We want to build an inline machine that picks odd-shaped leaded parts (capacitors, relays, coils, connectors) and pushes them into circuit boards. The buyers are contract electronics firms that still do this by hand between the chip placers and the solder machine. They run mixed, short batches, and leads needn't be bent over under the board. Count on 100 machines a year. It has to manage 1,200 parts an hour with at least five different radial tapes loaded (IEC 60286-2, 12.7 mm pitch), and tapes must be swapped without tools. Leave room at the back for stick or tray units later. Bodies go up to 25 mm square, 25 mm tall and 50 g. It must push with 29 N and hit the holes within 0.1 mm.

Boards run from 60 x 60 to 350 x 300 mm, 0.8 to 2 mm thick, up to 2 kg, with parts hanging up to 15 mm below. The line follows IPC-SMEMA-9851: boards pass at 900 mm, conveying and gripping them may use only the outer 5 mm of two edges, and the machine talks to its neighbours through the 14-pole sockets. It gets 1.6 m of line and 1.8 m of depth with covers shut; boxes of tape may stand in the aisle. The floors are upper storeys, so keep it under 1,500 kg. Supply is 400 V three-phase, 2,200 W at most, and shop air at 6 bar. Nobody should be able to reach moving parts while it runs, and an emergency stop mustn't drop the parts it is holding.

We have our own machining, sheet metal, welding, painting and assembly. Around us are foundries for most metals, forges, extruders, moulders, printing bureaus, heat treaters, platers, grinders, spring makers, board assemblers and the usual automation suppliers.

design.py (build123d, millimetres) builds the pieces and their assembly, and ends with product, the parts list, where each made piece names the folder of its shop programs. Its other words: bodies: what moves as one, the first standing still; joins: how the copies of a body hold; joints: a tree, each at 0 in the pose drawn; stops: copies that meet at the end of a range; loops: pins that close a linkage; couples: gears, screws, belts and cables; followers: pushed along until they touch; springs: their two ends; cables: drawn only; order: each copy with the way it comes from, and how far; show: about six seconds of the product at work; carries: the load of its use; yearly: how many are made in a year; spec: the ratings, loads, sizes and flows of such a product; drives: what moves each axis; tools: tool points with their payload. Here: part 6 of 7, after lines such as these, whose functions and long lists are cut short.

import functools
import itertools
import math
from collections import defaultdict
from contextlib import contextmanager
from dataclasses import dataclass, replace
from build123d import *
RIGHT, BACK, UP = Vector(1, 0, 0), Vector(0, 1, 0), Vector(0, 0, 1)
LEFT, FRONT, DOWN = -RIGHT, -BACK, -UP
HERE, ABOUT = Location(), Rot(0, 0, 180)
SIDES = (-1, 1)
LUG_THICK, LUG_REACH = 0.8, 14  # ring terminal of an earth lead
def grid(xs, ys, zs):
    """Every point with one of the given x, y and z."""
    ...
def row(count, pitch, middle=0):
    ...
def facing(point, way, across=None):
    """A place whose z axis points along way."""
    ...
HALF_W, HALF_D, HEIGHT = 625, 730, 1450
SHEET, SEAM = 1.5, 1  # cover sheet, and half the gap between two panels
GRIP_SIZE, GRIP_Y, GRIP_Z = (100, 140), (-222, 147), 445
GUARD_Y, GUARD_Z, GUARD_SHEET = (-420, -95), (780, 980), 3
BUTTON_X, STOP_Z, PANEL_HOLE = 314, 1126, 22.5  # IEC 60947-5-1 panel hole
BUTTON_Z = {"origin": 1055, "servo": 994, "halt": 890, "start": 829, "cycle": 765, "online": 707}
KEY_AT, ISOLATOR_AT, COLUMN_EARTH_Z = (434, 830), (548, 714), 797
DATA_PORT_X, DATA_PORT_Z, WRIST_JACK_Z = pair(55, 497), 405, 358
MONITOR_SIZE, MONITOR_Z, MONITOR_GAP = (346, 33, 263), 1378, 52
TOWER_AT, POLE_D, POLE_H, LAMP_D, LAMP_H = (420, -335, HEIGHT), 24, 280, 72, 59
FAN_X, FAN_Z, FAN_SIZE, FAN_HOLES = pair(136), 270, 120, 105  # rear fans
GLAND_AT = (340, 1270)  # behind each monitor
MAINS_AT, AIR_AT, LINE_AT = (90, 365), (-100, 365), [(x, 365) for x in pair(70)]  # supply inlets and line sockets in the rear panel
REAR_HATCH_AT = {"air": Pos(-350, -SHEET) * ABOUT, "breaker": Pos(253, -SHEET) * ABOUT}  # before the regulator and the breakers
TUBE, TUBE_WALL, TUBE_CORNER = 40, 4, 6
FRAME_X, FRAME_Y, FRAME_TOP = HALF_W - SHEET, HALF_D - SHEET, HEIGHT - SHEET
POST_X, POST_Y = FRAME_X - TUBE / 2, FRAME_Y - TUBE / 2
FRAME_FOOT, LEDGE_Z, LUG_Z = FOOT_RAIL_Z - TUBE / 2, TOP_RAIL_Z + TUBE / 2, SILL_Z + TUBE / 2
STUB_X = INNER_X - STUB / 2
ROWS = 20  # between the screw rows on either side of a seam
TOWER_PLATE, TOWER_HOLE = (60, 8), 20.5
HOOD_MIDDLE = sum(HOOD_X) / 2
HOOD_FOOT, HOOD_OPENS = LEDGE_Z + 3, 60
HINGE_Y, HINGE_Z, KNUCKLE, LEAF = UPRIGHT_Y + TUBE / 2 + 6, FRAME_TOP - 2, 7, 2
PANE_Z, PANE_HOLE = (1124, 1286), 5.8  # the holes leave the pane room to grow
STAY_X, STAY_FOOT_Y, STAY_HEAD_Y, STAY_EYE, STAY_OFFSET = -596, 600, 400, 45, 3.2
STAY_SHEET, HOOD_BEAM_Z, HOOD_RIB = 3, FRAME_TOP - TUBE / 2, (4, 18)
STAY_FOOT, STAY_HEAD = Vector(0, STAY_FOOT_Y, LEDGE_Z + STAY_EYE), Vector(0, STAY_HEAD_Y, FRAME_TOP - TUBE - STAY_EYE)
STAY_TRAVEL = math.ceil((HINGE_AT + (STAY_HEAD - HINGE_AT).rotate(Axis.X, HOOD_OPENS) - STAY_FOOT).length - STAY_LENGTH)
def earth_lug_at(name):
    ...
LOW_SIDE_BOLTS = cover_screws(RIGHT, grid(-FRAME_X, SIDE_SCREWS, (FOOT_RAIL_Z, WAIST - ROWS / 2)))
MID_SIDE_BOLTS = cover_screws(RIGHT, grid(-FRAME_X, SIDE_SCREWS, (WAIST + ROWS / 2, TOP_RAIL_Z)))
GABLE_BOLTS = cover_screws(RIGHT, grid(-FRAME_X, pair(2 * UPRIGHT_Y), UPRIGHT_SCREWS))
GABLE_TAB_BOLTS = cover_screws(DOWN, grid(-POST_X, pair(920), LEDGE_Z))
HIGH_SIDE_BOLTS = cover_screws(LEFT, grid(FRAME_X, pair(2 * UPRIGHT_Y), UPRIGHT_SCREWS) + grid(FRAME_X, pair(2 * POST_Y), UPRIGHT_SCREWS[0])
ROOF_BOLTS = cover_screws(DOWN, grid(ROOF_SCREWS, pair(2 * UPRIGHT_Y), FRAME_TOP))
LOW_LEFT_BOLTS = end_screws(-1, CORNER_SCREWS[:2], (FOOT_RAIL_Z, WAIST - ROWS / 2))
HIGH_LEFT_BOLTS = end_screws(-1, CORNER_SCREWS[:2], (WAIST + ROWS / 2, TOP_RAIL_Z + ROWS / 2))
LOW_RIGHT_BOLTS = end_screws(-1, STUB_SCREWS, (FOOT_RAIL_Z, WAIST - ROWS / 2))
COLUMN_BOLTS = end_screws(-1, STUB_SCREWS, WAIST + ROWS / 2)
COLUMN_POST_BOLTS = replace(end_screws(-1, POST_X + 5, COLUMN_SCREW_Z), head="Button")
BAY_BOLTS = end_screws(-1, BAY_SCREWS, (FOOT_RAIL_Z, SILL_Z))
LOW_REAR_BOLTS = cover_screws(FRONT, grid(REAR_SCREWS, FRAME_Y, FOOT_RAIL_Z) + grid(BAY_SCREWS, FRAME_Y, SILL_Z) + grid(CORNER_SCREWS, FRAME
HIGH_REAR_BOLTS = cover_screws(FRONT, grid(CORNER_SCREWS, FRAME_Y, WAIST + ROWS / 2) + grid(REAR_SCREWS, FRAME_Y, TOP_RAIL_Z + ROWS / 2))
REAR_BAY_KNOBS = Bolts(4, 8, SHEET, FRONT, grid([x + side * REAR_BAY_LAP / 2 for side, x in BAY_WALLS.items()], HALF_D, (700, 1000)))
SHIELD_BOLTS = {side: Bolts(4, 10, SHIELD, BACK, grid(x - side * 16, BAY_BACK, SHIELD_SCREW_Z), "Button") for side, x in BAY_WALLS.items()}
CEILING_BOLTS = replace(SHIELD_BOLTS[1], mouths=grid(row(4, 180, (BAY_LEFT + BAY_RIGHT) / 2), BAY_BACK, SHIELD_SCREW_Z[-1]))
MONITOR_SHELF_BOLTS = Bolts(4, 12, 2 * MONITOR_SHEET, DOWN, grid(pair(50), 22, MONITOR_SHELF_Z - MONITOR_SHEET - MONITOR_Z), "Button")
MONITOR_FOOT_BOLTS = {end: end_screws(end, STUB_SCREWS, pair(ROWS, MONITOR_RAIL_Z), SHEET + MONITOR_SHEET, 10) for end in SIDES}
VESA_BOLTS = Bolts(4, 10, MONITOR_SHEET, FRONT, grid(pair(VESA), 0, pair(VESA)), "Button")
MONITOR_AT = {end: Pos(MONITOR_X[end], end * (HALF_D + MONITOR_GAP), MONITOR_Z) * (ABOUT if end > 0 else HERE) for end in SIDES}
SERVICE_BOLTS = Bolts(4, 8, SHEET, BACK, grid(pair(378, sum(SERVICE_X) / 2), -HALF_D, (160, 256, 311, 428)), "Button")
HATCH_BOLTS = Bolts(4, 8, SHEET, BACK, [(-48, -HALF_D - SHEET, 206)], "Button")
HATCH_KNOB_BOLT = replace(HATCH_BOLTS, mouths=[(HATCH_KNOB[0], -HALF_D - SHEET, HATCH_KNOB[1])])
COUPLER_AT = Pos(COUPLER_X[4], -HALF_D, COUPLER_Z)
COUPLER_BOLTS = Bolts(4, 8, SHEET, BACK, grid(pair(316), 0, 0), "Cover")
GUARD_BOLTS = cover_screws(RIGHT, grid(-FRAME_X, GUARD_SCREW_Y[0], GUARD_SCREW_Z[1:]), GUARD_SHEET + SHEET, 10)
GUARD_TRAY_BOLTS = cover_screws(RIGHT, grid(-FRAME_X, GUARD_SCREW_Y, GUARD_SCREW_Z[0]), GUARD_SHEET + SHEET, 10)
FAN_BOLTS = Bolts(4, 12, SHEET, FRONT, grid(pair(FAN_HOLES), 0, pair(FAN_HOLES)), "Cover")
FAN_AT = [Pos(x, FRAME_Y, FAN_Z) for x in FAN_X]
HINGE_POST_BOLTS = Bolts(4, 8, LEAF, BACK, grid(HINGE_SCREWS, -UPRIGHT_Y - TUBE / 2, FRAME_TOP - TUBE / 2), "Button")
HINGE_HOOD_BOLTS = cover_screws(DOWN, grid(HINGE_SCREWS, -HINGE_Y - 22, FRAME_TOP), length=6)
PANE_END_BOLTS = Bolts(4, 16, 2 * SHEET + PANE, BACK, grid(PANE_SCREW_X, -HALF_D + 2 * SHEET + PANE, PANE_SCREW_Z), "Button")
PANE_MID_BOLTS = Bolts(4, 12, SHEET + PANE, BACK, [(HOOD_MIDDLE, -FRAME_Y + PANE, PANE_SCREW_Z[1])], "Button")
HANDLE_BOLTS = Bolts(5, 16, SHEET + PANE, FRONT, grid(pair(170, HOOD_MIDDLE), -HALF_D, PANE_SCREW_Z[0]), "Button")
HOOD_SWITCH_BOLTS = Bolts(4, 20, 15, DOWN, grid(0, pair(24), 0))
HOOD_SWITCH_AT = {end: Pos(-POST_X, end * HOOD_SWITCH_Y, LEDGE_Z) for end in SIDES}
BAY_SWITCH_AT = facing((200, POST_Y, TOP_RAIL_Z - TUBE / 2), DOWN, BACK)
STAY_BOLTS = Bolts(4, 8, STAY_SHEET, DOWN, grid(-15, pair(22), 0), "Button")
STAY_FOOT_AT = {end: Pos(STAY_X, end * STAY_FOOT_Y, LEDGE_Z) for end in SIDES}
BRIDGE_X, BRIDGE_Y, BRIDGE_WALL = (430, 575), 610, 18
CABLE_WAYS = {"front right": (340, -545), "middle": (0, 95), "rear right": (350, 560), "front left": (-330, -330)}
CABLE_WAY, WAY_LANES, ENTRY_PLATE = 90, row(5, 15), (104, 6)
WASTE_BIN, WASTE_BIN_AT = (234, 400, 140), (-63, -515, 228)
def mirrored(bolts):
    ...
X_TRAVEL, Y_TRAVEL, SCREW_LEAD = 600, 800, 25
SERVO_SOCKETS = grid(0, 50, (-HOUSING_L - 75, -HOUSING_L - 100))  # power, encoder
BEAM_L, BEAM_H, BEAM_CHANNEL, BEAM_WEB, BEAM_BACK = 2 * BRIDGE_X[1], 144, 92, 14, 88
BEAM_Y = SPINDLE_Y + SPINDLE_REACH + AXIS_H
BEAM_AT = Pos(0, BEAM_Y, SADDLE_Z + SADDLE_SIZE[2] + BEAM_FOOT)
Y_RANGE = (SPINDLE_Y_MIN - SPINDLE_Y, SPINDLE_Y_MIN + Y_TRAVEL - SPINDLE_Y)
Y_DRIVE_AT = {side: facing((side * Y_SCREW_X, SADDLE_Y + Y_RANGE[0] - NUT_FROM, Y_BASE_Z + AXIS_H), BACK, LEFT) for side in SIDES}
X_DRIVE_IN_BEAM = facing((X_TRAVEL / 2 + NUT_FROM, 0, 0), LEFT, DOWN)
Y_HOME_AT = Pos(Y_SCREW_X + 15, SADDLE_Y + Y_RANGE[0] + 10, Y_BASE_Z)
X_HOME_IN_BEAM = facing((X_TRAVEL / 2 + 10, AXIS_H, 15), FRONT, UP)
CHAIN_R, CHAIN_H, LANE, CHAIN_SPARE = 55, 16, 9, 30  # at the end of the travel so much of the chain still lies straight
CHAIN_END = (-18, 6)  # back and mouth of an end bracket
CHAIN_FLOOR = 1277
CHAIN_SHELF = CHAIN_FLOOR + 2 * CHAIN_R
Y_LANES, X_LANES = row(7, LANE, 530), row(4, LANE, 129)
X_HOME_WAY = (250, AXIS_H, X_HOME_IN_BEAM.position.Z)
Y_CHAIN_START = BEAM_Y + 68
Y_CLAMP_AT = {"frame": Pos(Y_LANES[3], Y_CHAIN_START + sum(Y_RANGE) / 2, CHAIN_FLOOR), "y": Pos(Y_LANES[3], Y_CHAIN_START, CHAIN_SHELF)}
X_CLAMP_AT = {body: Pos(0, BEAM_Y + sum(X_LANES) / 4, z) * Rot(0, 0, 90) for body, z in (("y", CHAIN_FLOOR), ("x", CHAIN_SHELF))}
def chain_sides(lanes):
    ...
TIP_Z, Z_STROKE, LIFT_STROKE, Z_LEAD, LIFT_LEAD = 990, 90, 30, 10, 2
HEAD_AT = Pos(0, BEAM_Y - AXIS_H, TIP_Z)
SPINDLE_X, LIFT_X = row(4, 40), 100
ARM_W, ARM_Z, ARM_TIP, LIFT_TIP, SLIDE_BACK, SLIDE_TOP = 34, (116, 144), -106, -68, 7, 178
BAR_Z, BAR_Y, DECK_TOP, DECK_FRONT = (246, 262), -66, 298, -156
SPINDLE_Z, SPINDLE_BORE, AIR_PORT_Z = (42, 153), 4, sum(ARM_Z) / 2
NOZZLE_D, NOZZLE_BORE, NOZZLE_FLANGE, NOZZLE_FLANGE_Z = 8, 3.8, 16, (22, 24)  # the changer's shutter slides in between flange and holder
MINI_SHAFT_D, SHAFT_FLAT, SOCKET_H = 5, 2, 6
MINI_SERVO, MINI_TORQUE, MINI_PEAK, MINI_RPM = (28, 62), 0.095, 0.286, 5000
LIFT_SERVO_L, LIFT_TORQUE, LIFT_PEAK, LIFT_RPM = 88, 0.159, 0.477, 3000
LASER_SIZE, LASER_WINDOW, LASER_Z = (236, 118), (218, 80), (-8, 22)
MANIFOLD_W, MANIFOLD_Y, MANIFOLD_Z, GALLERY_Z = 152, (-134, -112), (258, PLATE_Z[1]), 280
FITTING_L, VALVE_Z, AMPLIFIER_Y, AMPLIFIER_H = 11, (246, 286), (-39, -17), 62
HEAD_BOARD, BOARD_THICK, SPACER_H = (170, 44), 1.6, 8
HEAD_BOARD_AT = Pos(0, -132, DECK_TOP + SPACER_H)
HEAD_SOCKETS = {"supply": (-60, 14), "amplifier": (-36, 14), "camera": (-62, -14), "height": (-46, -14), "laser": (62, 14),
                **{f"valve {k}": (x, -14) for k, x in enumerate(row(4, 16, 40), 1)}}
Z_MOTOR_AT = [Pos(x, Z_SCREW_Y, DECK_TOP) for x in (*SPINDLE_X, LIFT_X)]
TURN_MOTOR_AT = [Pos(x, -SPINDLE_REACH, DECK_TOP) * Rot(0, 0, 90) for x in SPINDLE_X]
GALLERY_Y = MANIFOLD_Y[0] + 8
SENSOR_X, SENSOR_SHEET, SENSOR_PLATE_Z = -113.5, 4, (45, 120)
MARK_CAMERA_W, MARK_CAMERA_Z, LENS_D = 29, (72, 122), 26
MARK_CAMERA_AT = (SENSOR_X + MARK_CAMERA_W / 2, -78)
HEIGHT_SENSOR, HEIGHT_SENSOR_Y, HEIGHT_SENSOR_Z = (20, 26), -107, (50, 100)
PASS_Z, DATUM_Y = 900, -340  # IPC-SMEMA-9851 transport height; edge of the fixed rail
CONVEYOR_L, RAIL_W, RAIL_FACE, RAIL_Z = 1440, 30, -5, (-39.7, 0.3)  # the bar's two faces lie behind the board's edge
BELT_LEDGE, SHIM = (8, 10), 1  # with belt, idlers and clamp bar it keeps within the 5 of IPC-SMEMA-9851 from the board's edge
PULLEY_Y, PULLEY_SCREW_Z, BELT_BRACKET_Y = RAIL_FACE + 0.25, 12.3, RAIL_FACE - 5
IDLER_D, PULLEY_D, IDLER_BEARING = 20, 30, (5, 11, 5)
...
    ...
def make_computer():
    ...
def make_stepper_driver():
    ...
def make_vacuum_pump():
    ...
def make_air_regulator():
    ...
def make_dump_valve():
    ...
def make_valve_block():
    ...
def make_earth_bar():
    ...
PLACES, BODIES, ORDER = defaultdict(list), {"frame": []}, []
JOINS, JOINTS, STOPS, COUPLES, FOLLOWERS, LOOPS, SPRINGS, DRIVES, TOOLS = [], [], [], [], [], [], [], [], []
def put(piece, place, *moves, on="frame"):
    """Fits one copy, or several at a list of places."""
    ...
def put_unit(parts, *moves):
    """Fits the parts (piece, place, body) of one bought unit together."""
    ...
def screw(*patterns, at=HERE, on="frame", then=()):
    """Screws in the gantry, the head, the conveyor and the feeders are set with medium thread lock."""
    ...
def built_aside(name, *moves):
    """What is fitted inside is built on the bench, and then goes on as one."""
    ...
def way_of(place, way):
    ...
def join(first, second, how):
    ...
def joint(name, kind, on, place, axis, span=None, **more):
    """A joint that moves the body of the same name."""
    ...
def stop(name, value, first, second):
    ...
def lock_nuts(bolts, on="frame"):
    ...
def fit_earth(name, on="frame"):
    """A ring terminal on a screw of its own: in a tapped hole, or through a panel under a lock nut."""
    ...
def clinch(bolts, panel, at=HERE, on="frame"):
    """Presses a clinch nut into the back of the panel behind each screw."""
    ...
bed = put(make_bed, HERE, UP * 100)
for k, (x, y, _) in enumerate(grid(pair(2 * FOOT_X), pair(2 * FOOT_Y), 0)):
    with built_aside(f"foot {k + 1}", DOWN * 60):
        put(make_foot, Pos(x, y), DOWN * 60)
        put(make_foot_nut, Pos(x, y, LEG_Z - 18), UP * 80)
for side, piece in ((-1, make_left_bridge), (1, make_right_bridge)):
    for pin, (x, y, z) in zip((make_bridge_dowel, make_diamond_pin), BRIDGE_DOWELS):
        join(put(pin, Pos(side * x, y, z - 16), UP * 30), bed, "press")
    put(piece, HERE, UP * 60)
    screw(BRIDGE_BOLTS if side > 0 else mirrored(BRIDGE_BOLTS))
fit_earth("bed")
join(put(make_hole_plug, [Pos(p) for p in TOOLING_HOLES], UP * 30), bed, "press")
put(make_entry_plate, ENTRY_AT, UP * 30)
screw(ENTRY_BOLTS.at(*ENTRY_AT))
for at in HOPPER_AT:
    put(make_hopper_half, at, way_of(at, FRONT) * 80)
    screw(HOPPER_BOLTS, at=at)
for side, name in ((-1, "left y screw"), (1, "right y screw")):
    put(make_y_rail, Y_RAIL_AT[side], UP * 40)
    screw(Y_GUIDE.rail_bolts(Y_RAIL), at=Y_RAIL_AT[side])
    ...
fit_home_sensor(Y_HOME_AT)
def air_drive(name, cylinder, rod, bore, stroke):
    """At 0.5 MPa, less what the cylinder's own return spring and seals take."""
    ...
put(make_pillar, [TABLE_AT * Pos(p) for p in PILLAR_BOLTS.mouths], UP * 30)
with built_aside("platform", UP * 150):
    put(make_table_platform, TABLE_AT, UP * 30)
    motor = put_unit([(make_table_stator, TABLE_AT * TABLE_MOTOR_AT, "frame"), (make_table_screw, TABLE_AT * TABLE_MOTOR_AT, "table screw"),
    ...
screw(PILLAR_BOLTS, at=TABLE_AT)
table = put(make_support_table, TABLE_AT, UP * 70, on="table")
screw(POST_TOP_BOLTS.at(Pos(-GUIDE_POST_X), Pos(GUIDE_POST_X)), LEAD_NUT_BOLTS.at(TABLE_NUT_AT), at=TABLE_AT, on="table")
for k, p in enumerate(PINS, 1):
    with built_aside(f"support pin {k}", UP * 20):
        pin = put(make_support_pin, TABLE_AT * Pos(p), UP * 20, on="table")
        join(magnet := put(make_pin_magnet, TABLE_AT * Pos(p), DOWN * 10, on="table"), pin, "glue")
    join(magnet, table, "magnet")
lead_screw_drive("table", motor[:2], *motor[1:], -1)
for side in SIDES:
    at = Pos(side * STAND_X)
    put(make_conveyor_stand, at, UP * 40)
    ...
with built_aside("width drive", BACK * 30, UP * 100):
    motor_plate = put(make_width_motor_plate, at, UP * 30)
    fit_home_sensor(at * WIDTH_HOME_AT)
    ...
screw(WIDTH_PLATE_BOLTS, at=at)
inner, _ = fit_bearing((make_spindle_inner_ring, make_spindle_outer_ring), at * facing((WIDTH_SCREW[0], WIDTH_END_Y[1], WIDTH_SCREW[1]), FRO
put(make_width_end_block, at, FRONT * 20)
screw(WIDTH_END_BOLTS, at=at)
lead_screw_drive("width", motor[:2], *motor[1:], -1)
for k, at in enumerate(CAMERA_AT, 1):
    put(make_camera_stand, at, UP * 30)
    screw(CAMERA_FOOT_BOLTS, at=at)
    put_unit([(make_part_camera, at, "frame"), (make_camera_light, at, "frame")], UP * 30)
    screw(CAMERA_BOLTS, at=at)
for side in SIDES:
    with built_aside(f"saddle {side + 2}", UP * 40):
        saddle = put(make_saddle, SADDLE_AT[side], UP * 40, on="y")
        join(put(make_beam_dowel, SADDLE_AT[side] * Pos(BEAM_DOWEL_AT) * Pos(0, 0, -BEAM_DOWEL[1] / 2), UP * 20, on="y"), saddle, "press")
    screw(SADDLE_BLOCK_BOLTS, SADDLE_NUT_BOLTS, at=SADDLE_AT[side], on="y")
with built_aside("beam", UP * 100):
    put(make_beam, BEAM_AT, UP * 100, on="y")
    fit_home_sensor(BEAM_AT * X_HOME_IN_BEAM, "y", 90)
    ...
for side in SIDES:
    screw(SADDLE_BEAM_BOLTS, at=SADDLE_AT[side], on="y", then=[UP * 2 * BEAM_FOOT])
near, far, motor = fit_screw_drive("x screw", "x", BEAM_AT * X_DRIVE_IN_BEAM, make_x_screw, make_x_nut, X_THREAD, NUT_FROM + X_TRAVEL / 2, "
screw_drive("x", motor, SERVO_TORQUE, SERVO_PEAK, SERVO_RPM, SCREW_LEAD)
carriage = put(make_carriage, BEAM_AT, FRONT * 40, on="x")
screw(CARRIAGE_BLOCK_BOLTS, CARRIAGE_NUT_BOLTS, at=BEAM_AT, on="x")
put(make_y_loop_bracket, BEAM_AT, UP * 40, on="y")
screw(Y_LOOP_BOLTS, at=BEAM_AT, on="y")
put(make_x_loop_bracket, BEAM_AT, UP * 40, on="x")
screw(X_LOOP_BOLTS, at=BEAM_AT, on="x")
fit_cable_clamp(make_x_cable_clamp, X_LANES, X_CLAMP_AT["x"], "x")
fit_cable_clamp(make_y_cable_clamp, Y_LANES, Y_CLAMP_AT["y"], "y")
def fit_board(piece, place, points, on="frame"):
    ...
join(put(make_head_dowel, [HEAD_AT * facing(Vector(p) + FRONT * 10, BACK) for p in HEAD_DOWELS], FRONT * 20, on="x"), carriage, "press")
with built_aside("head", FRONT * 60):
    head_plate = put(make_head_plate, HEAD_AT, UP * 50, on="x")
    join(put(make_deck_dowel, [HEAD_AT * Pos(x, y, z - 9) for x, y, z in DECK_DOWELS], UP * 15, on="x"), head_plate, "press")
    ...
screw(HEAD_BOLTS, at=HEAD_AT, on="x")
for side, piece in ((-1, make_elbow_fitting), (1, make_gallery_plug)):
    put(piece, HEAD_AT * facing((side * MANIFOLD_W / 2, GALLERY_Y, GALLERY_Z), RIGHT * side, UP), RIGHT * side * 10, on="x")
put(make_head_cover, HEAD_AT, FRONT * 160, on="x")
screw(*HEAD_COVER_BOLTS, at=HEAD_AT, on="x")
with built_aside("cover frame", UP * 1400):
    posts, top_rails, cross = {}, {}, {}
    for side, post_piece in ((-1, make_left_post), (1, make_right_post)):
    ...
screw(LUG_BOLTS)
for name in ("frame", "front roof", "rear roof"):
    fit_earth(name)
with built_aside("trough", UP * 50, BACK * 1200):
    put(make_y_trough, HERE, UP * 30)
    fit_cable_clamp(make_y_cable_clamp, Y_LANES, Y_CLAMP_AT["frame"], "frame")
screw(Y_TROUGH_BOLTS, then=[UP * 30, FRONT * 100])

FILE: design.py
# Conveyor rails, each built on the bench and passed in through the side
for name, piece, body in (("rear", make_moving_rail, "width"), ("front", make_fixed_rail, "frame")):
    at, drive, clamp = RAIL_AT[name], f"{name} belt", f"{name} clamp"
    inward = way_of(at, BACK)
    with built_aside(f"{name} rail", UP * 70, inward * 45, LEFT * 1500):
        put(piece, at, UP * 30, on=body)
        put(make_belt_ledge, at, inward * 20, on=body)
        screw(LEDGE_BOLTS, at=at, on=body)
        idlers = []
        for k, (x, z) in enumerate(IDLERS, 1):
            wheel, axle = f"{name} idler {k}", at * facing((x, RAIL_FACE + SHIM, z), BACK)
            put(make_idler_shim, axle * Pos(0, 0, -SHIM), inward * 10, on=body)
            with built_aside(wheel, inward * 15):
                idlers.append(put(make_idler, axle, inward * 15, on=wheel))
                join(put_unit([(make_idler_inner_ring, axle, body), (make_idler_outer_ring, axle, wheel)], inward * 10)[1], idlers[-1], "press")
            put(make_idler_shim, axle * Pos(0, 0, IDLER_BEARING[2]), inward * 10, on=body)
            joint(wheel, "hinge", body, axle, inward)
        screw(IDLER_BOLTS, at=at, on=body)
        put(make_belt_motor_bracket, at, DOWN * 20, on=body)
        screw(BELT_BRACKET_BOLTS, at=at, on=body)
        motor = put_unit([(make_belt_stator, at * BELT_MOTOR_AT, body), (make_belt_rotor, at * BELT_MOTOR_AT, drive)], -inward * 30)
        screw(BELT_MOTOR_BOLTS, at=at * BELT_MOTOR_AT, on=body)
        hub = at * facing((BELT_MOTOR[0], PULLEY_Y, BELT_MOTOR[1]), BACK)
        pulley = put(make_belt_pulley, hub, inward * 20, on=drive)
        put(make_set_screw, hub * facing((SHAFT_FLAT + 4, 0, PULLEY_SCREW_Z), RIGHT), way_of(at, RIGHT) * 8, on=drive)
        belt = put(make_belt, at, inward * 20, on=body)
        put(make_nip_guard, at, inward * 25, on=body)
        screw(NIP_GUARD_BOLTS, at=at, on=body)
        put(make_clamp_spacer, [at * guide for guide in CLAMP_GUIDES], inward * 12, on=body)
        clamp_bar = put(make_clamp_bar, at, inward * 20, on=clamp)
        guides = put(make_clamp_screw, [at * guide for guide in CLAMP_GUIDES], inward * 10, on=body)
        for piece, bolts in ((make_edge_guide, EDGE_GUIDE_BOLTS), (make_clamp_plate, CAP_BOLTS)):
            clamp_plate = put(piece, at, UP * 20, on=body)
            screw(bolts, at=at, on=body)
        joint(clamp, "slide", body, at * CLAMP_GUIDES[0], UP, (0, CLAMP_STROKE))
        stop(clamp, 0, clamp_bar, guides[0])
        stop(clamp, CLAMP_STROKE, clamp_bar, clamp_plate)
        stop("table", TABLE_LIFT, table, clamp_bar)
        FOLLOWERS.append({"joint": clamp, "between": [clamp_bar, table], "toward": -1})
        joint(drive, "hinge", body, hub, inward)
        DRIVES.append({"joint": drive, "by": motor, "rated": 0.3, "peak": 0.4, "speed": 1500})  # it stalls at 26 N of pull, so the open run can't hurt a finger
        COUPLES.extend({"follows": f"{name} idler {k}", "drive": drive, "between": [idler, pulley], "belt": belt, "crossed": k > 2} for k, idler in enumerate(idlers, 1))
        if name == "front":
            put(make_board_sensor, [at * Pos(x) for x in BOARD_SENSOR_X], DOWN * 20)
            screw(BOARD_SENSOR_BOLTS.at(*(Pos(x) for x in BOARD_SENSOR_X)), at=at)
            put(make_stopper_bracket, at, DOWN * 20)
            screw(STOPPER_BRACKET_BOLTS, at=at)
            top = at * Pos(*STOPPER_AT, RAIL_Z[0] - 4)
            cylinder, rod = put_unit([(make_stopper_cylinder, top, "frame"), (make_stopper_rod, top, "stopper")], DOWN * 25)
            screw(STOPPER_BOLTS, at=at)
            put(make_stop_pin, at * Pos(*STOPPER_AT), UP * 10, on="stopper")
            joint("stopper", "slide", "frame", top, UP, (0, STOPPER_STROKE))
            air_drive("stopper", cylinder, rod, 10, STOPPER_STROKE)
    screw(POST_RAIL_BOLTS.at(Pos(-STAND_X), Pos(STAND_X)), *([NUT_ARM_BOLTS] if name == "rear" else []), at=at, on=body)
stud, _ = put(make_bin_stud, [at * Pos(BIN_X) * facing(p, FRONT) for p in BIN_STUDS.mouths], FRONT * 12)
stop("reject bin", 0, put(make_reject_bin, at * Pos(BIN_X), UP * 25, FRONT * 20, on="reject bin"), stud)
joint("reject bin", "slide", "frame", at * Pos(BIN_X, -RAIL_W), UP, (0, BIN_HOOK), lifts_off=True, holds_by="hand")
at *= Pos(CHANGER_X)
with built_aside("nozzle changer", FRONT * 30):
    changer = put(make_nozzle_changer, at, UP * 30)
    cylinder, rod = put_unit([(make_pin_cylinder, at * SHUTTER_CYLINDER_AT, "frame"), (make_pin_rod, at * SHUTTER_CYLINDER_AT * PIN_CYLINDER_AXIS, "shutter")], UP * 20)
    screw(PIN_CYLINDER_BOLTS, at=at * SHUTTER_CYLINDER_AT)
    put(make_shutter, at, RIGHT * 8, UP * 20, on="shutter")
    put(make_nut_m3, at * SHUTTER_CYLINDER_AT * PIN_CYLINDER_AXIS * Pos(0, 0, 4), RIGHT * 8, on="shutter")
    put(make_shutter_screw, [at * Pos(p) for p in SHUTTER_SCREWS], UP * 10)
    for x, piece in zip(POCKET_X, (make_fine_nozzle, make_nozzle)):
        join(put(piece, at * Pos(x, POCKET_Y, CHANGER_TOP - POCKET_DEPTH - NOZZLE_FLANGE_Z[0]), UP * 35), changer, "rests")
screw(CHANGER_BOLTS, at=at)
joint("shutter", "slide", "frame", at * SHUTTER_CYLINDER_AT * PIN_CYLINDER_AXIS, RIGHT, (0, SHUTTER_STROKE))
air_drive("shutter", cylinder, rod, 8, SHUTTER_STROKE)


# Feeder banks
plungers = []
for k, at in enumerate(BANK_AT, 1):
    places = at * ROW_IN_BANK
    with built_aside(f"bank {k}", UP * 20, way_of(at, FRONT) * 40):
        put(make_feeder_bank, at, UP * 30)
        put(make_locating_bar, places, UP * 30)
        screw(LOCATING_BAR_BOLTS, at=places)
        plungers += [put(make_latch_plunger, [places * Pos(middle + x, y + FEEDER_BALL_Y, z + LATCH_NOSE / 2 - FEEDER_BALL_SINK) for x, y, z in LATCH_PINS], UP * 16) for middle in FEEDER_X]
        put(make_socket_bar, places, UP * 30)
        screw(SOCKET_BAR_BOLTS, at=places)
    screw(BANK_BOLTS, at=at)

# Feeders slide in from the front by hand, until their pins snap under the plungers' balls
for k, (at, detents) in enumerate(zip(FEEDER_AT, plungers), 1):
    index, cutter = f"feeder {k} index", f"feeder {k} cutter"
    with built_aside(f"feeder {k}", FRONT * 300):
        case = put(make_feeder_case, at, UP * 30)
        with built_aside(f"lid {k}", UP * 20):
            lid = put(make_feeder_lid, at, UP * 20)
            join(magnets := put(make_pin_magnet, [at * Pos(p) for p in LID_MAGNETS], DOWN * 10), lid, "glue")
        join(magnets, case, "magnet")
        pad, *bonded = put_unit([(part, at, "frame") for part in (make_keypad, make_lamp_bar, make_black_key, make_white_key)], FRONT * 20)
        join([case, *bonded], pad, "glue")
        put(make_tape_fender, at, BACK * 20)
        screw(FENDER_BOLTS, at=at)
        with built_aside(f"base {k}", RIGHT * 90):
            base = put(make_feeder_base, at, UP * 30)
            join(put(make_feeder_dowel, [at * Pos(x, y, 1 - GROOVE[1]) for x, y, _ in FEEDER_DOWELS], DOWN * 20), base, "press")
            for p, plunger in zip(LATCH_PINS, detents):
                join(pin := put(make_latch_pin, at * facing(p, BACK), BACK * 20), base, "press")
                join(pin, plunger, "snap")
            put(make_docking_plug, at, UP * 20)
            screw(PLUG_BOLTS, at=at)
        put(make_tape_bar, [at * Pos(p) for p in TAPE_BARS], RIGHT * 90)
        with built_aside(f"track {k}", RIGHT * 90):
            put(make_feeder_track, at, UP * 30)
            motor = put_unit([(make_index_stator, at * INDEX_MOTOR_AT, "frame"), (make_index_rotor, at * INDEX_MOTOR_AT, index)], DOWN * 30)
            screw(INDEX_MOTOR_BOLTS, at=at * INDEX_MOTOR_AT)
            wheel_at = at * Pos(INDEX_MOTOR_AT.position.X, WHEEL_Y, WHEEL_Z)
            join(put(make_pin_wheel, wheel_at, UP * 30, on=index), motor[1], "glue")
            put(make_tape_plate, at, LEFT * 40)
            put(make_anvil, [at * place for place in ANVIL_AT], UP * 30)
            screw(TAPE_PLATE_BOLTS, ANVIL_BOLTS.at(*ANVIL_AT), at=at)
            with built_aside(cutter, UP * 40):
                put(make_cutter_bracket, at * CUTTER_AT, UP * 30)
                cylinder, rod = put_unit([(make_cutter_cylinder, at * CUTTER_AT * CUTTER_FACE, "frame"), (make_cutter_rod, at * CUTTER_AT * CUTTER_FACE, cutter)], UP * 50)
                body_bolts = CUTTER_BODY_BOLTS.at(at * CUTTER_AT * CUTTER_FACE)
                put(make_cutter_washer, [facing(p, body_bolts.way) for p in body_bolts.seats], -body_bolts.way * 15)
                screw(body_bolts)
                put(make_lead_blade, at * CUTTER_AT, LEFT * 10, on=cutter)
                screw(BLADE_BOLTS, at=at * CUTTER_AT, on=cutter)
            screw(CUTTER_FOOT_BOLTS, at=at * CUTTER_AT)
            put(make_tape_chute, at, BACK * 20)
            screw(CHUTE_BOLTS, at=at)
        screw(side_bolts(-1), at=at)
        put(make_feeder_cover, at, RIGHT * 20)
        screw(side_bolts(1), at=at)
    joint(index, "hinge", "frame", wheel_at, UP)
    DRIVES.append({"joint": index, "by": motor, "rated": 0.09, "peak": 0.12, "speed": 360})
    joint(cutter, "slide", "frame", at * CUTTER_AT * CUTTER_FACE, LEFT, (0, CUTTER_STROKE))
    air_drive(cutter, cylinder, rod, CUTTER_BORE, CUTTER_STROKE)  # two steel-cored leads of 0.6 take 170 N


# Electrics tray, wired on the bench and slid in from the front
with built_aside("electrics", UP * 6, FRONT * 1500):
    put(make_electrics_tray, HERE, UP * 50)
    for name, piece in zip(UNITS, (make_breaker, make_transformer, make_contactor, make_safety_relay, make_servo_amplifier, make_supply_24, make_supply_48,
                                   make_fuse_block, make_backup_unit, make_computer, make_stepper_driver, make_vacuum_pump, make_air_regulator, make_dump_valve,
                                   make_valve_block, make_earth_bar)):
        put(piece, unit_places(name), UP * 50)
        screw(unit_bolts(name).at(*unit_places(name)))
    fit_board(make_io_board, IO_BOARD_AT, IO_BOARD_POINTS)
    bin_shelf = put(make_bin_shelf, HERE, UP * 50)
    screw(BIN_SHELF_BOLTS)
for end in SIDES:
    screw(replace(TRAY_BOLTS, mouths=[p for p in TRAY_BOLTS.mouths if p[1] * end > 0]), then=[BACK * end * 60])
put(make_hood_switch, HATCH_SWITCH_AT, UP * 5, FRONT * 100)
screw(HATCH_SWITCH_BOLTS, then=[FRONT * 60])
for turn in (HERE, ABOUT):
    out = way_of(turn, RIGHT)
    put(make_floor_plate, turn, out * 220)
    screw(FLOOR_BOLTS, RIM_BOLTS, at=turn, then=[UP * 10, out * 220])


# Panels, each with its fittings
def fit_through(parts, at, way, nut_piece=make_ring_nut):
    """A device goes through its panel from outside, and its nut goes on from inside."""
    put_unit([(part, facing(at, way), "frame") for part in parts], way * 70)
    put(nut_piece, facing(Vector(at) - way * SHEET, -way), -way * 60)


def fit_stay_pivot(eye, body, *then):
    put(make_stay_pivot, facing(eye + LEFT * STAY_OFFSET, RIGHT), RIGHT * 35, on=body)
    put(make_lock_nut_m5, facing(eye + LEFT * (STAY_OFFSET + STAY_SHEET), LEFT), LEFT * 8, *then, on=body)


def fit_hatch(name, at, by_hand=True):
    """It hangs on its stud, and is shut by a knob, or by a screw where it covers mains gear."""
    out = way_of(at, FRONT)
    with built_aside(f"{name} hatch", UP * 25, out * 30):
        put(make_hatch, at, out * 30)
        put(make_hatch_stud, at * facing(HATCH_BOLTS.mouths[0], BACK), -out * 10)
        screw(HATCH_BOLTS, at=at)
    if by_hand:
        put(make_hatch_knob, at * facing(HATCH_KNOB_BOLT.seats[0], FRONT), out * 20)
    else:
        screw(HATCH_KNOB_BOLT, at=at)


def on_front(x, z):
    return (x, -HALF_D, z)


put(make_gable, HERE, LEFT * 60)
screw(GABLE_BOLTS, GABLE_TAB_BOLTS)
put(make_hood_switch, BAY_SWITCH_AT, DOWN * 40)
screw(HOOD_SWITCH_BOLTS, at=BAY_SWITCH_AT)
for end, hood, cheek_piece, hood_piece, rib_piece in ((-1, "front hood", make_front_cheek, make_front_hood, make_front_hood_rib),
                                                      (1, "rear hood", make_rear_cheek, make_rear_hood, make_rear_hood_rib)):
    at, out = (HERE if end < 0 else TO_REAR), BACK * end
    put(make_hood_switch, HOOD_SWITCH_AT[end], UP * 40)
    screw(HOOD_SWITCH_BOLTS, at=HOOD_SWITCH_AT[end])
    put(make_stay_bracket, STAY_FOOT_AT[end], UP * 70)
    screw(STAY_BOLTS, at=STAY_FOOT_AT[end])
    foot, head = (Vector(STAY_X + STAY_OFFSET, end * eye.Y, eye.Z) for eye in (STAY_FOOT, STAY_HEAD))
    stay_at = facing(head, (foot - head).normalized(), RIGHT)
    stay_tube, stay_rod = put_unit([(make_stay_tube, stay_at, f"{hood} stay"), (make_stay_rod, stay_at, f"{hood} rod")], RIGHT * 30, UP * 400)
    fit_stay_pivot(foot, "frame")
    bumper = put(make_hood_bumper, Pos(-STUB_X, end * (HALF_D - 14), LEDGE_Z) * Rot(180, 0, 0), UP * 20)
    join(bumper, stubs[0] if end < 0 else rear_rail, "glue")
    leaf, flap = put_unit([(make_hinge_leaf, at, "frame"), (make_hinge_flap, at, hood)], out * 60)
    screw(HINGE_POST_BOLTS, at=at)
    with built_aside(hood, (UP + out * 0.3) * 400):
        shell = put(hood_piece, HERE, UP * 50, on=hood)
        hood_beam = put(make_hood_beam, Pos(0, end * STAY_HEAD_Y, HOOD_BEAM_Z), DOWN * 60, on=hood)
        ends = [put(cheek_piece, HERE, LEFT * 50, on=hood), put(rib_piece, HERE, RIGHT * 30, on=hood)]
        join([*ends, hood_beam], shell, "weld")  # spot and stitch welds
        join([*ends, put(make_stay_bracket, Pos(STAY_X, end * STAY_HEAD_Y, FRAME_TOP - TUBE) * Rot(180, 0, 0), DOWN * 70, on=hood)], hood_beam, "weld")
        fit_earth(hood, hood)
        put(make_pane, at, DOWN * 200, on=hood)
        hood_rail = put(make_hood_rail, at, out * 40, on=hood)
        put(make_hood_stile, HERE if end < 0 else Pos(0, 0, sum(PANE_Z)) * Rot(180, 0, 0), -out * 40, on=hood)
        screw(PANE_END_BOLTS, PANE_MID_BOLTS, at=at, on=hood)
        for bolts in (PANE_END_BOLTS, PANE_MID_BOLTS):
            lock_nuts(bolts.at(at), hood)
        put(make_handle, at, out * 30, on=hood)
        screw(HANDLE_BOLTS, at=at, on=hood)
    screw(HINGE_HOOD_BOLTS, at=at, on=hood)
    fit_stay_pivot(head, hood, DOWN * 30, RIGHT * 50)
    joint(hood, "hinge", "frame", Pos(HOOD_MIDDLE, end * HINGE_Y, HINGE_Z), RIGHT * end, (0, HOOD_OPENS), holds_by=[stay_tube, stay_rod])
    joint(f"{hood} rod", "hinge", "frame", Pos(foot), RIGHT)
    joint(f"{hood} stay", "slide", f"{hood} rod", Pos(foot), (head - foot).normalized(), (0, STAY_TRAVEL))
    LOOPS.append({"between": [f"{hood} stay", hood], "at": tuple(head), "axis": tuple(RIGHT)})
    stop(hood, 0, hood_rail, bumper)
    stop(hood, HOOD_OPENS, stay_rod, stay_tube)

put(make_high_side_panel, HERE, RIGHT * 60)
screw(HIGH_SIDE_BOLTS)
put(make_roof, HERE, UP * 200)
screw(ROOF_BOLTS)
tiers = (make_green_lamp, make_amber_lamp, make_red_lamp, make_tower_cap)
put_unit([(make_tower_pole, Pos(TOWER_AT), "frame"), *((tier, Pos(TOWER_AT) * Pos(0, 0, POLE_H + k * LAMP_H), "frame") for k, tier in enumerate(tiers))], UP * 40)
put(make_tower_nut, facing(Vector(TOWER_AT) + DOWN * (SHEET + TOWER_PLATE[1]), DOWN), DOWN * 200, FRONT * 300)

for side in SIDES:
    turn, flip, out = (HERE, HERE, LEFT) if side < 0 else (ABOUT, Pos(HALF_W + FRAME_X), RIGHT)
    low = put(make_low_side_panel, turn, out * 60)
    screw(LOW_SIDE_BOLTS, at=turn)
    join(put(make_grip, [turn * Pos(-HALF_W, y, GRIP_Z) for y in GRIP_Y], out * 40), low, "snap")
    put(make_port_panel, flip, out * 150)
    screw(MID_SIDE_BOLTS, at=turn)
    for piece, at, bolts in ((make_guard_tray, HERE if side < 0 else Pos(0, sum(GUARD_Y)) * ABOUT, GUARD_TRAY_BOLTS), (make_left_guard if side < 0 else make_right_guard, HERE, GUARD_BOLTS)):
        put(piece, at, out * 130)
        screw(bolts if side < 0 else mirrored(bolts))

put(make_low_left_panel, HERE, FRONT * 160)
screw(LOW_LEFT_BOLTS)
with built_aside("high left panel", FRONT * 160):
    clinch(SHIELD_BOLTS[-1], put(make_high_left_panel, HERE, FRONT * 60))
screw(HIGH_LEFT_BOLTS)
with built_aside("low right panel", FRONT * 160):
    put(make_low_right_panel, HERE, FRONT * 60)
    for x in DATA_PORT_X:
        fit_through([make_data_port], on_front(x, DATA_PORT_Z), FRONT)
    fit_through([make_wrist_jack], on_front(sum(DATA_PORT_X) / 2, WRIST_JACK_Z), FRONT, make_small_ring_nut)
screw(LOW_RIGHT_BOLTS)
with built_aside("control column", FRONT * 160):
    clinch(SHIELD_BOLTS[1], put(make_control_column, HERE, FRONT * 60))
    fit_earth("column")
    fit_through([make_stop_collar, make_stop_mushroom], on_front(BUTTON_X, STOP_Z), FRONT)
    for button, z in zip((make_yellow_button, make_grey_button, make_red_button, make_green_button, make_white_button, make_grey_button), BUTTON_Z.values()):
        fit_through([button], on_front(BUTTON_X, z), FRONT)
    fit_through([make_isolator], on_front(*ISOLATOR_AT), FRONT)
    for device, at in ((make_key_switch, KEY_AT), (make_gland, GLAND_AT)):
        fit_through([device], on_front(*at), FRONT, make_small_ring_nut)
screw(COLUMN_BOLTS, COLUMN_POST_BOLTS)
with built_aside("bay panel", FRONT * 80):
    clinch(SERVICE_BOLTS, put(make_bay_panel, HERE, FRONT * 60))
screw(BAY_BOLTS)
with built_aside("bay shield", FRONT * 180):
    clinch(CEILING_BOLTS, put(make_bay_ceiling, HERE, UP * 50))
    put(make_bay_shield, HERE, DOWN * 40)
    screw(CEILING_BOLTS)
screw(*SHIELD_BOLTS.values(), then=[FRONT * 140])
with built_aside("service plate", FRONT * 60):
    plate = put(make_service_plate, HERE, FRONT * 60)
    clinch(HATCH_KNOB_BOLT, plate)
    put(make_coupler_bar, COUPLER_AT, BACK * 30)
    screw(COUPLER_BOLTS, at=COUPLER_AT)
screw(SERVICE_BOLTS)
join(put(make_waste_bin, Pos(WASTE_BIN_AT), FRONT * 450), bin_shelf, "rests")
fit_hatch("front", HERE)
with built_aside("low rear panel", BACK * 80):
    plate = put(make_low_rear_panel, HERE, BACK * 60)
    for at in REAR_HATCH_AT.values():
        clinch(HATCH_KNOB_BOLT, plate, at)
    fit_earth("rear panel")
    put(make_fan, FAN_AT, FRONT * 40)
    screw(FAN_BOLTS.at(*FAN_AT))
    fit_through([make_mains_inlet], (MAINS_AT[0], HALF_D, MAINS_AT[1]), BACK)
    for x, z in LINE_AT:
        fit_through([make_line_socket], (x, HALF_D, z), BACK)
    fit_through([make_air_inlet], (AIR_AT[0], HALF_D, AIR_AT[1]), BACK, make_small_ring_nut)
screw(LOW_REAR_BOLTS)
for name, at in REAR_HATCH_AT.items():
    fit_hatch(name, at, by_hand=name == "air")
with built_aside("high rear panel", BACK * 80):
    clinch(REAR_BAY_KNOBS, put(make_high_rear_panel, HERE, BACK * 60))
    fit_through([make_stop_collar, make_stop_mushroom], (BUTTON_X, HALF_D, STOP_Z + ROWS), BACK)
    fit_through([make_gland], (GLAND_AT[0], HALF_D, GLAND_AT[1]), BACK, make_small_ring_nut)
screw(HIGH_REAR_BOLTS)
put(make_rear_bay_cover, HERE, BACK * 30)
put(make_hatch_knob, [facing(p, BACK) for p in REAR_BAY_KNOBS.seats], BACK * 20)
for end, bracket in ((-1, make_front_monitor_bracket), (1, make_rear_monitor_bracket)):
    put(bracket, HERE, BACK * end * 60)
    screw(MONITOR_FOOT_BOLTS[end])
    with built_aside(f"monitor {end + 2}", BACK * end * 60):
        put(make_monitor_plate, MONITOR_AT[end], UP * 30)
        put_unit([(part, MONITOR_AT[end], "frame") for part in (make_monitor, make_screen)], BACK * end * 60)
        screw(VESA_BOLTS, at=MONITOR_AT[end])
    screw(MONITOR_SHELF_BOLTS, at=MONITOR_AT[end])
    lock_nuts(MONITOR_SHELF_BOLTS.at(MONITOR_AT[end]))


board_at = RAIL_AT["front"] * Pos(STOPPER_AT[0] - 4.2)
put(make_work_board, board_at, LEFT * 1000, on="board")
joint("board", "slide", "front clamp", board_at, RIGHT, (0, 1000), loose=True)


# ---------------------------------------------------------------- cables and air tubes
CABLES = []
POWER, SIGNAL, SAFETY, MOTOR, EARTH, AIR = "black rubber", "#85888c plastic", "#e2b100 plastic", "#e07a1f plastic", "#7fb82e plastic", "#2f7fd0 plastic"
BEND_RADIUS = 3.1  # in diameters
LEVELS = itertools.cycle(range(358, 380, 3))  # between the units and the bed's ribs
LANES = {name: iter(grid([x + lane for lane in WAY_LANES], [y + lane for lane in WAY_LANES], 0)) for name, (x, y) in CABLE_WAYS.items()}
TERMINALS = {(name, k): iter(grid(x, row(depth // 13, 12, y), TRAY_Z + high + SOCKET_H)) for name, ((_, depth, high), places) in UNITS.items() for k, (x, y) in enumerate(places)}
LOW_RUN, RISER_Y = 620, -650  # over the bed; behind the front panels
UPPER_RUN, LOWER_RUN = (z + CHAIN_H / 2 for z in (CHAIN_SHELF, CHAIN_FLOOR))
Y_BIGHT, X_BIGHT = Y_CHAIN_START + Y_RANGE[1] / 2 + CHAIN_SPARE + CHAIN_R, -X_TRAVEL / 4 - CHAIN_SPARE - CHAIN_R


def to(x=None, y=None, z=None, radius=None):
    """A corner that keeps the other coordinates of the last."""
    return (x, y, z, radius)


def cable(d, finish, *way):
    """Lays a cable round corners; a body's name says what the corners after it ride on."""
    body, corners, through = "frame", [], []
    for item in way:
        if isinstance(item, str):
            body = item
            continue
        *place, radius = (*item, None)[:4]
        point = Vector(*(old if new is None else new for new, old in zip(place, corners[-1][1] if corners else place)))
        if not corners or point != corners[-1][1]:
            corners.append((body, point, radius or BEND_RADIUS * d))
    k = 1
    while k < len(corners) - 2:  # a jog that is too short for two bends is cut straight across
        if (corners[k + 1][1] - corners[k][1]).length < 2 * BEND_RADIUS * d:
            del corners[k + (k == 1 or abs((corners[k][1] - corners[k - 1][1]).Z) > 0)]
        else:
            k += 1
    ways = [(b[1] - a[1]).normalized() for a, b in zip(corners, corners[1:])]
    for (body, point, radius), before, after in zip(corners, ways[:1] + ways, ways + ways[-1:]):
        reach = radius * math.tan(math.radians(before.get_angle(after) / 2))
        for p, heading in ((point - before * reach, before), (point + after * reach, after)):
            if not through or (p - Vector(through[-1][1])).length > 0.01:
                through.append([body, tuple(p), tuple(heading)])
    CABLES.append({"d": d, "finish": finish, "through": through})


def terminal(name, k=0):
    """The next free socket of a unit on the tray, or the named socket of the I/O board."""
    return (IO_BOARD_AT * Pos(*IO_SOCKETS[name], BOARD_THICK)).position if name in IO_SOCKETS else next(TERMINALS[name, k])


def into(*name):
    x, y, z = terminal(*name)
    return to(z=next(LEVELS)), to(y=y), to(x=x), to(z=z)


def down(way, *name):
    """Through one of the bed's cable ways to a unit."""
    x, y, _ = next(LANES[way])
    return "frame", to(x=x), to(y=y), *into(*name)


def front_riser(*name):
    return to(z=LOW_RUN - 378 + next(LEVELS)), *down("front right", *name)


Y_CHAIN_RUN = (to(y=Y_CHAIN_START + CHAIN_END[1]), "frame", to(y=Y_BIGHT, radius=CHAIN_R), to(z=LOWER_RUN, radius=CHAIN_R))
X_CHAIN_RUN = (to(x=-CHAIN_END[1]), "y", to(x=X_BIGHT, radius=CHAIN_R), to(z=LOWER_RUN, radius=CHAIN_R))


def y_loop(lane, *name):
    """From the beam through the Y chain, along the trough and down."""
    return "y", to(z=UPPER_RUN), to(y=Y_CHAIN_START - 46 - LANE * lane), to(x=Y_LANES[lane]), *Y_CHAIN_RUN, to(y=RISER_Y + 15), *front_riser(*name)


def x_loop(lane, *name):
    """From the head through the X chain, along its trough and on to the Y chain."""
    over_amplifier = to(y=HEAD_AT.position.Y + sum(AMPLIFIER_Y) / 2)
    return to(z=UPPER_RUN), over_amplifier, to(x=48 + LANE * lane), to(y=BEAM_Y + X_LANES[lane]), *X_CHAIN_RUN, to(x=400 + LANE * lane), *y_loop(6 - lane, *name)


def on_head(x, y, z):
    return (HEAD_AT * Pos(x, y, z)).position


def head_socket(name):
    return (HEAD_AT * HEAD_BOARD_AT * Pos(*HEAD_SOCKETS[name], BOARD_THICK)).position


def earth_lead(name):
    return (earth_lug_at(name) * Pos(LUG_REACH, 0, 2)).position


def behind(x, z, deep, end=-1):
    """The back of a device in the front or rear panel."""
    return (x, end * (HALF_D - deep), z)


# Mains, earth, and the links between the units on the tray
x, y, _ = next(LANES["front right"])
cable(10, POWER, behind(*MAINS_AT, 24, 1), to(y=640), to(x=x), to(y=y), to(z=640), to(y=RISER_Y + 10), to(x=ISOLATOR_AT[0] - 6), to(z=ISOLATOR_AT[1]), to(y=55 - HALF_D))
cable(10, POWER, behind(ISOLATOR_AT[0] + 6, ISOLATOR_AT[1], 55), to(y=RISER_Y + 10), *front_riser("breaker"))
cable(4, EARTH, behind(MAINS_AT[0] - 7, MAINS_AT[1], 24, 1), to(y=685), *into("earth bar"))
cable(4, EARTH, earth_lead("bed"), to(x=275), to(z=580), *down("rear right", "earth bar"))
cable(4, EARTH, earth_lead("frame"), to(x=480), to(z=200), to(x=405), to(y=520), *into("earth bar"))
cable(4, EARTH, earth_lead("column"), to(z=760), to(y=RISER_Y - 20), *front_riser("earth bar"))
cable(4, EARTH, earth_lead("rear panel"), to(z=372), to(y=675), *into("earth bar"))

for hood, roof in (("front hood", "front roof"), ("rear hood", "rear roof")):
    fixed, moving = earth_lead(roof), earth_lead(hood)
    cable(3, EARTH, fixed, to(x=fixed.X + 20), to(z=fixed.Z - 45), hood, to(y=moving.Y), to(z=moving.Z), moving)
cable(3, EARTH, behind(sum(DATA_PORT_X) / 2, WRIST_JACK_Z, 20), to(y=-692), to(x=400), to(z=330), to(y=-600), *into("earth bar"))
for d, finish, source, loads in (
        (9, POWER, ("breaker",), [("transformer",)]),
        (9, POWER, ("transformer",), [("breaker", 1)]),
        (9, POWER, ("breaker", 1), [("contactor", 0), ("supply 24", 0), ("pump",)]),
        (9, POWER, ("contactor", 0), [("contactor", 1)]),
        (8, POWER, ("contactor", 1), [("amplifier", 2), ("supply 48",), ("supply 24", 1)]),
        (7, POWER, ("amplifier", 1), [("amplifier", 0), ("amplifier", 2)]),
        (8, POWER, ("supply 24", 0), [("fuses", 0)]),
        (8, POWER, ("supply 24", 1), [("fuses", 1)]),
        (6, POWER, ("fuses", 0), [("backup",), ("safety relay",), ("supply",)]),
        (6, POWER, ("fuses", 1), [("stepper driver",)]),
        (6, POWER, ("backup",), [("computer",)]),
        (4, SAFETY, ("safety relay",), [("contactor", 0), ("contactor", 1), ("dump valve",), ("amplifier", 0)]),
        (4, SAFETY, ("amplifier", 1), [("amplifier", 0), ("amplifier", 2)]),
        (5, SIGNAL, ("computer",), [("safety relay",), ("amplifier", 0), ("stepper driver",), ("bus",)]),
        (5, SIGNAL, ("amplifier", 1), [("amplifier", 0), ("amplifier", 2)]),
        (5, SIGNAL, ("valve block",), [("air",), ("regulator",)]),
        (8, AIR, ("dump valve",), [("regulator",), ("valve block",)])):
    for load in loads:
        cable(d, finish, terminal(*source), *into(*load))
for x, name in zip(FAN_X, ("left fan", "right fan")):
    cable(4, SIGNAL, (x, FRAME_Y - 12, FAN_Z + FAN_SIZE / 2), to(z=345), to(y=560), *into(name))
for at in LINE_AT:
    cable(4, SIGNAL, behind(*at, 20, 1), to(y=670), *into("computer"))
cable(8, AIR, behind(*AIR_AT, 20, 1), to(y=670), *into("regulator"))
cable(6, AIR, (COUPLER_AT * Pos(166, 10)).position, to(x=160), to(z=340), to(y=-600), *into("dump valve"))

# Gantry
for socket, d, finish, lane in zip(SERVO_SOCKETS, (7, 6), (MOTOR, SIGNAL), (0, 1)):
    left, right = ((Y_DRIVE_AT[side] * Pos(socket)).position for side in SIDES)
    cable(d, finish, left, to(z=left.Z + 40 - 15 * lane), to(y=RISER_Y + 12 * lane), to(z=LOW_RUN), to(x=-405 + 12 * lane), to(y=-440), *down("front left", "amplifier", 0))
    cable(d, finish, right, to(z=right.Z + 40 - 15 * lane), to(y=RISER_Y - 15 + 12 * lane), *front_riser("amplifier", 1))
    start = (BEAM_AT * X_DRIVE_IN_BEAM * Pos(socket)).position
    cable(d, finish, "y", start, to(y=start.Y - 28 - 12 * lane), to(x=450 - 12 * lane), *y_loop(lane, "amplifier", 2))
cable(4, SIGNAL, (Y_HOME_AT * Pos(6, 0, 4)).position, to(x=BRIDGE_X[1] + 4), to(y=RISER_Y), to(x=554), *front_riser("amplifier", 1))
cable(4, SIGNAL, "y", (BEAM_AT * X_HOME_IN_BEAM * Pos(0, 17, 7)).position, to(x=X_HOME_WAY[0]), to(y=BEAM_Y + BEAM_BACK + 8), to(x=455), *y_loop(2, "amplifier", 2))
for side in chain_sides(Y_LANES):  # the chains' side bands
    cable(CHAIN_H, POWER, "y", (Y_CLAMP_AT["y"] * Pos(side, CHAIN_END[1], CHAIN_H / 2)).position, *Y_CHAIN_RUN, to(y=Y_CLAMP_AT["frame"].position.Y + CHAIN_END[1]))
for side in chain_sides(X_LANES):
    cable(CHAIN_H, POWER, "x", (X_CLAMP_AT["x"] * Pos(side, CHAIN_END[1], CHAIN_H / 2)).position, *X_CHAIN_RUN, to(x=-CHAIN_END[1]))

# Head: its feeds, then the leads on it
amplifier_top, motor_top = DECK_TOP + AMPLIFIER_H, DECK_TOP + SOCKET_H
cable(7, POWER, "x", on_head(48, sum(AMPLIFIER_Y) / 2, amplifier_top), *x_loop(0, "supply 48"))
cable(7, SIGNAL, "x", head_socket("supply"), *x_loop(1, "computer"))
cable(8, AIR, "x", on_head(-LIFT_X, GALLERY_Y, GALLERY_Z + 9), *x_loop(2, "pump"))
cable(5, SIGNAL, "x", on_head(*MARK_CAMERA_AT, MARK_CAMERA_Z[1]), *x_loop(3, "computer"))
cable(4, SIGNAL, "x", head_socket("amplifier"), to(z=1368), to(y=HEAD_AT.position.Y + AMPLIFIER_Y[0] + 6), to(z=TIP_Z + amplifier_top))
for k, place in enumerate(Z_MOTOR_AT + TURN_MOTOR_AT):
    x, y, _ = place.position
    top = motor_top + (LIFT_SERVO_L if x == LIFT_X else MINI_SERVO[1])
    cable(4, MOTOR, "x", on_head(x, y, top), to(z=TIP_Z + top + 13 + 5 * (k > 4)), to(y=HEAD_AT.position.Y + sum(AMPLIFIER_Y) / 2 + 5 * (k > 4)), to(z=TIP_Z + amplifier_top))
for k, x in enumerate(SPINDLE_X, 1):
    way = on_head(LIFT_X - 10 + 4 * k, GALLERY_Y - 6, 0)
    cable(4, SIGNAL, "x", head_socket(f"valve {k}"), to(z=1345 - 5 * k), (way.X, way.Y, None), to(z=TIP_Z + VALVE_Z[0] - 46 + 5 * k), (x, way.Y - 18, None), to(z=TIP_Z + VALVE_Z[0]))
    port = on_head(x, ARM_TIP - FITTING_L, AIR_PORT_Z)
    cable(4, AIR, "x", on_head(x, GALLERY_Y, MANIFOLD_Z[0] - FITTING_L), to(z=1205), to(y=port.Y - 38, z=1175), f"z{k}", to(z=port.Z - 48), to(y=port.Y - 13), to(z=port.Z), port)
cable(4, SIGNAL, "x", head_socket("laser"), to(z=1325), to(x=LIFT_X), to(z=1100), to(y=-255), "laser lift", to(z=1060), to(x=LIFT_X + 6, y=-300), to(z=TIP_Z + LASER_Z[1]))
light, height = on_head(MARK_CAMERA_AT[0] - 8, MARK_CAMERA_AT[1], MARK_CAMERA_Z[1]), on_head(SENSOR_X + HEIGHT_SENSOR[0] / 2, HEIGHT_SENSOR_Y - 5, HEIGHT_SENSOR_Z[1])
cable(4, SIGNAL, "x", head_socket("camera"), to(z=1326), to(x=light.X), to(y=light.Y), light)
cable(4, SIGNAL, "x", head_socket("height"), to(z=1320), to(x=height.X), to(y=light.Y - 8), to(z=1140), to(y=height.Y), height)

# Conveyor, cameras and feeders
belt_socket = BELT_MOTOR_AT * Pos(0, 0, 40 + SOCKET_H)
cable(5, MOTOR, (RAIL_AT["front"] * belt_socket).position, to(y=-470), *down("front right", "stepper driver"))
cable(5, MOTOR, "width", (RAIL_AT["rear"] * belt_socket).position, to(y=200), "frame", to(z=LOW_RUN), to(y=-260), *down("front left", "stepper driver"))  # a loop that rolls with the width
cable(5, MOTOR, (Pos(STAND_X) * WIDTH_MOTOR_AT * Pos(0, 0, 60 + SOCKET_H)).position, to(y=200), to(z=LOW_RUN), to(y=480), *down("rear right", "stepper driver"))
cable(5, MOTOR, (TABLE_AT * TABLE_MOTOR_AT * Pos(0, 0, 60 + SOCKET_H)).position, to(z=590), to(y=20), *down("middle", "stepper driver"))
cable(4, SIGNAL, (Pos(STAND_X) * WIDTH_HOME_AT * Pos(0, -17, 5)).position, to(x=395), to(z=LOW_RUN), to(y=480), *down("rear right", "stepper driver"))
cable(4, SIGNAL, (TABLE_AT * TABLE_HOME_AT * Pos(0, 17, 5)).position, to(y=-45), to(z=600), to(y=20), *down("middle", "stepper driver"))
for k, (x, run) in enumerate(zip(BOARD_SENSOR_X, ((to(x=-345), to(z=LOW_RUN), *down("front left", "sensor 1")), (to(z=570), to(y=0), *down("middle", "sensor 2")),
                                                  (to(x=410), to(y=-480), *down("front right", "sensor 3"))))):
    cable(4, SIGNAL, (RAIL_AT["front"] * Pos(x, -28, RAIL_Z[0] - 5)).position, to(y=DATUM_Y - 45), *run)
cable(4, AIR, (RAIL_AT["front"] * Pos(*STOPPER_AT, RAIL_Z[0] - 4 - STOPPER_L)).position, to(z=580), to(y=15), *down("middle", "valve block"))
cable(4, AIR, (RAIL_AT["front"] * Pos(CHANGER_X) * SHUTTER_CYLINDER_AT * Pos(-22, 0, 5)).position, to(x=-335), to(z=LOW_RUN + 20), *down("front left", "valve block"))
for finish, unit_name, offset in ((SIGNAL, "computer", 0), (POWER, "fuses", 12)):
    cable(6, finish, (CAMERA_AT[0] * Pos(CAMERA_SIZE / 2, -10, CAMERA_Z[0] + 30 + offset)).position, to(x=320), to(y=-480), *down("front right", unit_name))
    cable(6, finish, (CAMERA_AT[1] * Pos(offset, -CAMERA_SIZE / 2, CAMERA_Z[0] + 30)).position, to(y=130), to(z=LOW_RUN + 30), *down("middle", unit_name))
for d, finish, name, z in ((6, POWER, ("fuses", 1), 40), (5, SIGNAL, ("computer",), 30), (6, AIR, ("dump valve",), 20)):
    cable(d, finish, (BANK_AT[0] * ROW_IN_BANK * Pos(-ROW_L / 2, sum(TERMINAL_Y) / 2, z)).position, *down("front left", *name))
    cable(d, finish, (BANK_AT[1] * ROW_IN_BANK * Pos(-200, TERMINAL_Y[1], z)).position, to(y=170), *down("middle", *name))
cable(4, SAFETY, (BANK_AT[0] * ROW_IN_BANK * Pos(-ROW_L / 2, sum(TERMINAL_Y) / 2, 10)).position, *down("front left", "safety relay"))
for at in FEEDER_AT:
    x, y, z = (at * Pos(0, FEEDER_BASE[1] - PLUG_L / 2, PLUG_Z[1])).position
    cable(4, MOTOR, (at * INDEX_MOTOR_AT * Pos(0, 0, 50 + SOCKET_H)).position, to(z=z + 100), to(y=y, z=z + 50), to(z=z))
    cable(4, SIGNAL, (at * Pos(KEYPAD_LEAD)).position, to(y=y - 6), to(x=x + 5), to(z=z))
    cable(4, AIR, (at * CUTTER_AT * Pos(CUTTER_WALL + 8, CUTTER_BODY[0] / 2, CUTTER_AXIS)).position, to(y=at.position.Y + TRACK_Y[0] - 15), to(z=z + 55), to(y=y + 6), to(x=x), to(z=z))

# Switches, lamps and screens on the covers
cable(5, SAFETY, behind(BUTTON_X, STOP_Z, 44), to(y=RISER_Y), *front_riser("safety relay"))
cable(5, SAFETY, behind(BUTTON_X, STOP_Z + ROWS, 44, 1), to(y=640), to(z=LOW_RUN), *down("rear right", "safety relay"))
cable(4, SAFETY, (HOOD_SWITCH_AT[-1] * Pos(15, 0, 8)).position, to(x=-560), to(z=LOW_RUN - 30), to(x=-380), to(y=-420), *down("front left", "safety relay"))
cable(4, SAFETY, (HOOD_SWITCH_AT[1] * Pos(15, 0, 8)).position, to(x=-560), to(z=LOW_RUN - 30), *down("rear right", "safety relay"))
cable(4, SAFETY, (BAY_SWITCH_AT * Pos(-15, 0, 8)).position, to(y=650), to(x=325), to(z=LOW_RUN), *down("rear right", "safety relay"))
cable(4, SAFETY, behind(BUTTON_X + 6, BUTTON_Z["cycle"], 36), to(y=RISER_Y), *front_riser("safety relay"))
cable(5, SAFETY, behind(KEY_AT[0], KEY_AT[1] + 3, 28), to(y=RISER_Y), *front_riser("safety relay"))
buttons = [behind(BUTTON_X, z, 36) for z in BUTTON_Z.values()]
for first, second in (*zip(buttons, buttons[1:]), (behind(*KEY_AT, 28), buttons[1])):
    cable(4, SIGNAL, Vector(first) + DOWN * 3, to(y=RISER_Y - 25), to(x=second[0], z=second[2] + 3), to(y=second[1]))
cable(6, SIGNAL, Vector(buttons[-1]) + DOWN * 3, to(y=RISER_Y - 15), *front_riser("buttons"))
cable(5, SIGNAL, Vector(TOWER_AT) + UP * POLE_H, to(z=1415), to(x=POST_X), to(z=1220), to(y=RISER_Y), to(x=560), *front_riser("tower"))
cable(6, SIGNAL, behind(*GLAND_AT, -MONITOR_GAP), to(y=RISER_Y), *front_riser("computer"))
cable(6, SIGNAL, behind(*GLAND_AT, -MONITOR_GAP, 1), to(y=640), to(z=LOW_RUN), *down("rear right", "computer"))
for k, x in enumerate(DATA_PORT_X):
    cable(4.5, SIGNAL, behind(x, DATA_PORT_Z, 26), to(y=-688), to(z=335 - 10 * k), to(x=380), to(y=-560), *into("computer"))
cable(4, SAFETY, (HATCH_SWITCH_AT * Pos(15, 0, 8)).position, to(y=-300), *into("safety relay"))  # under the bin's shelf


if __name__ == "__main__":
    assembly = Compound(children=[
        *[place * make_bed() for place in PLACES["Bed"]],  # Bed
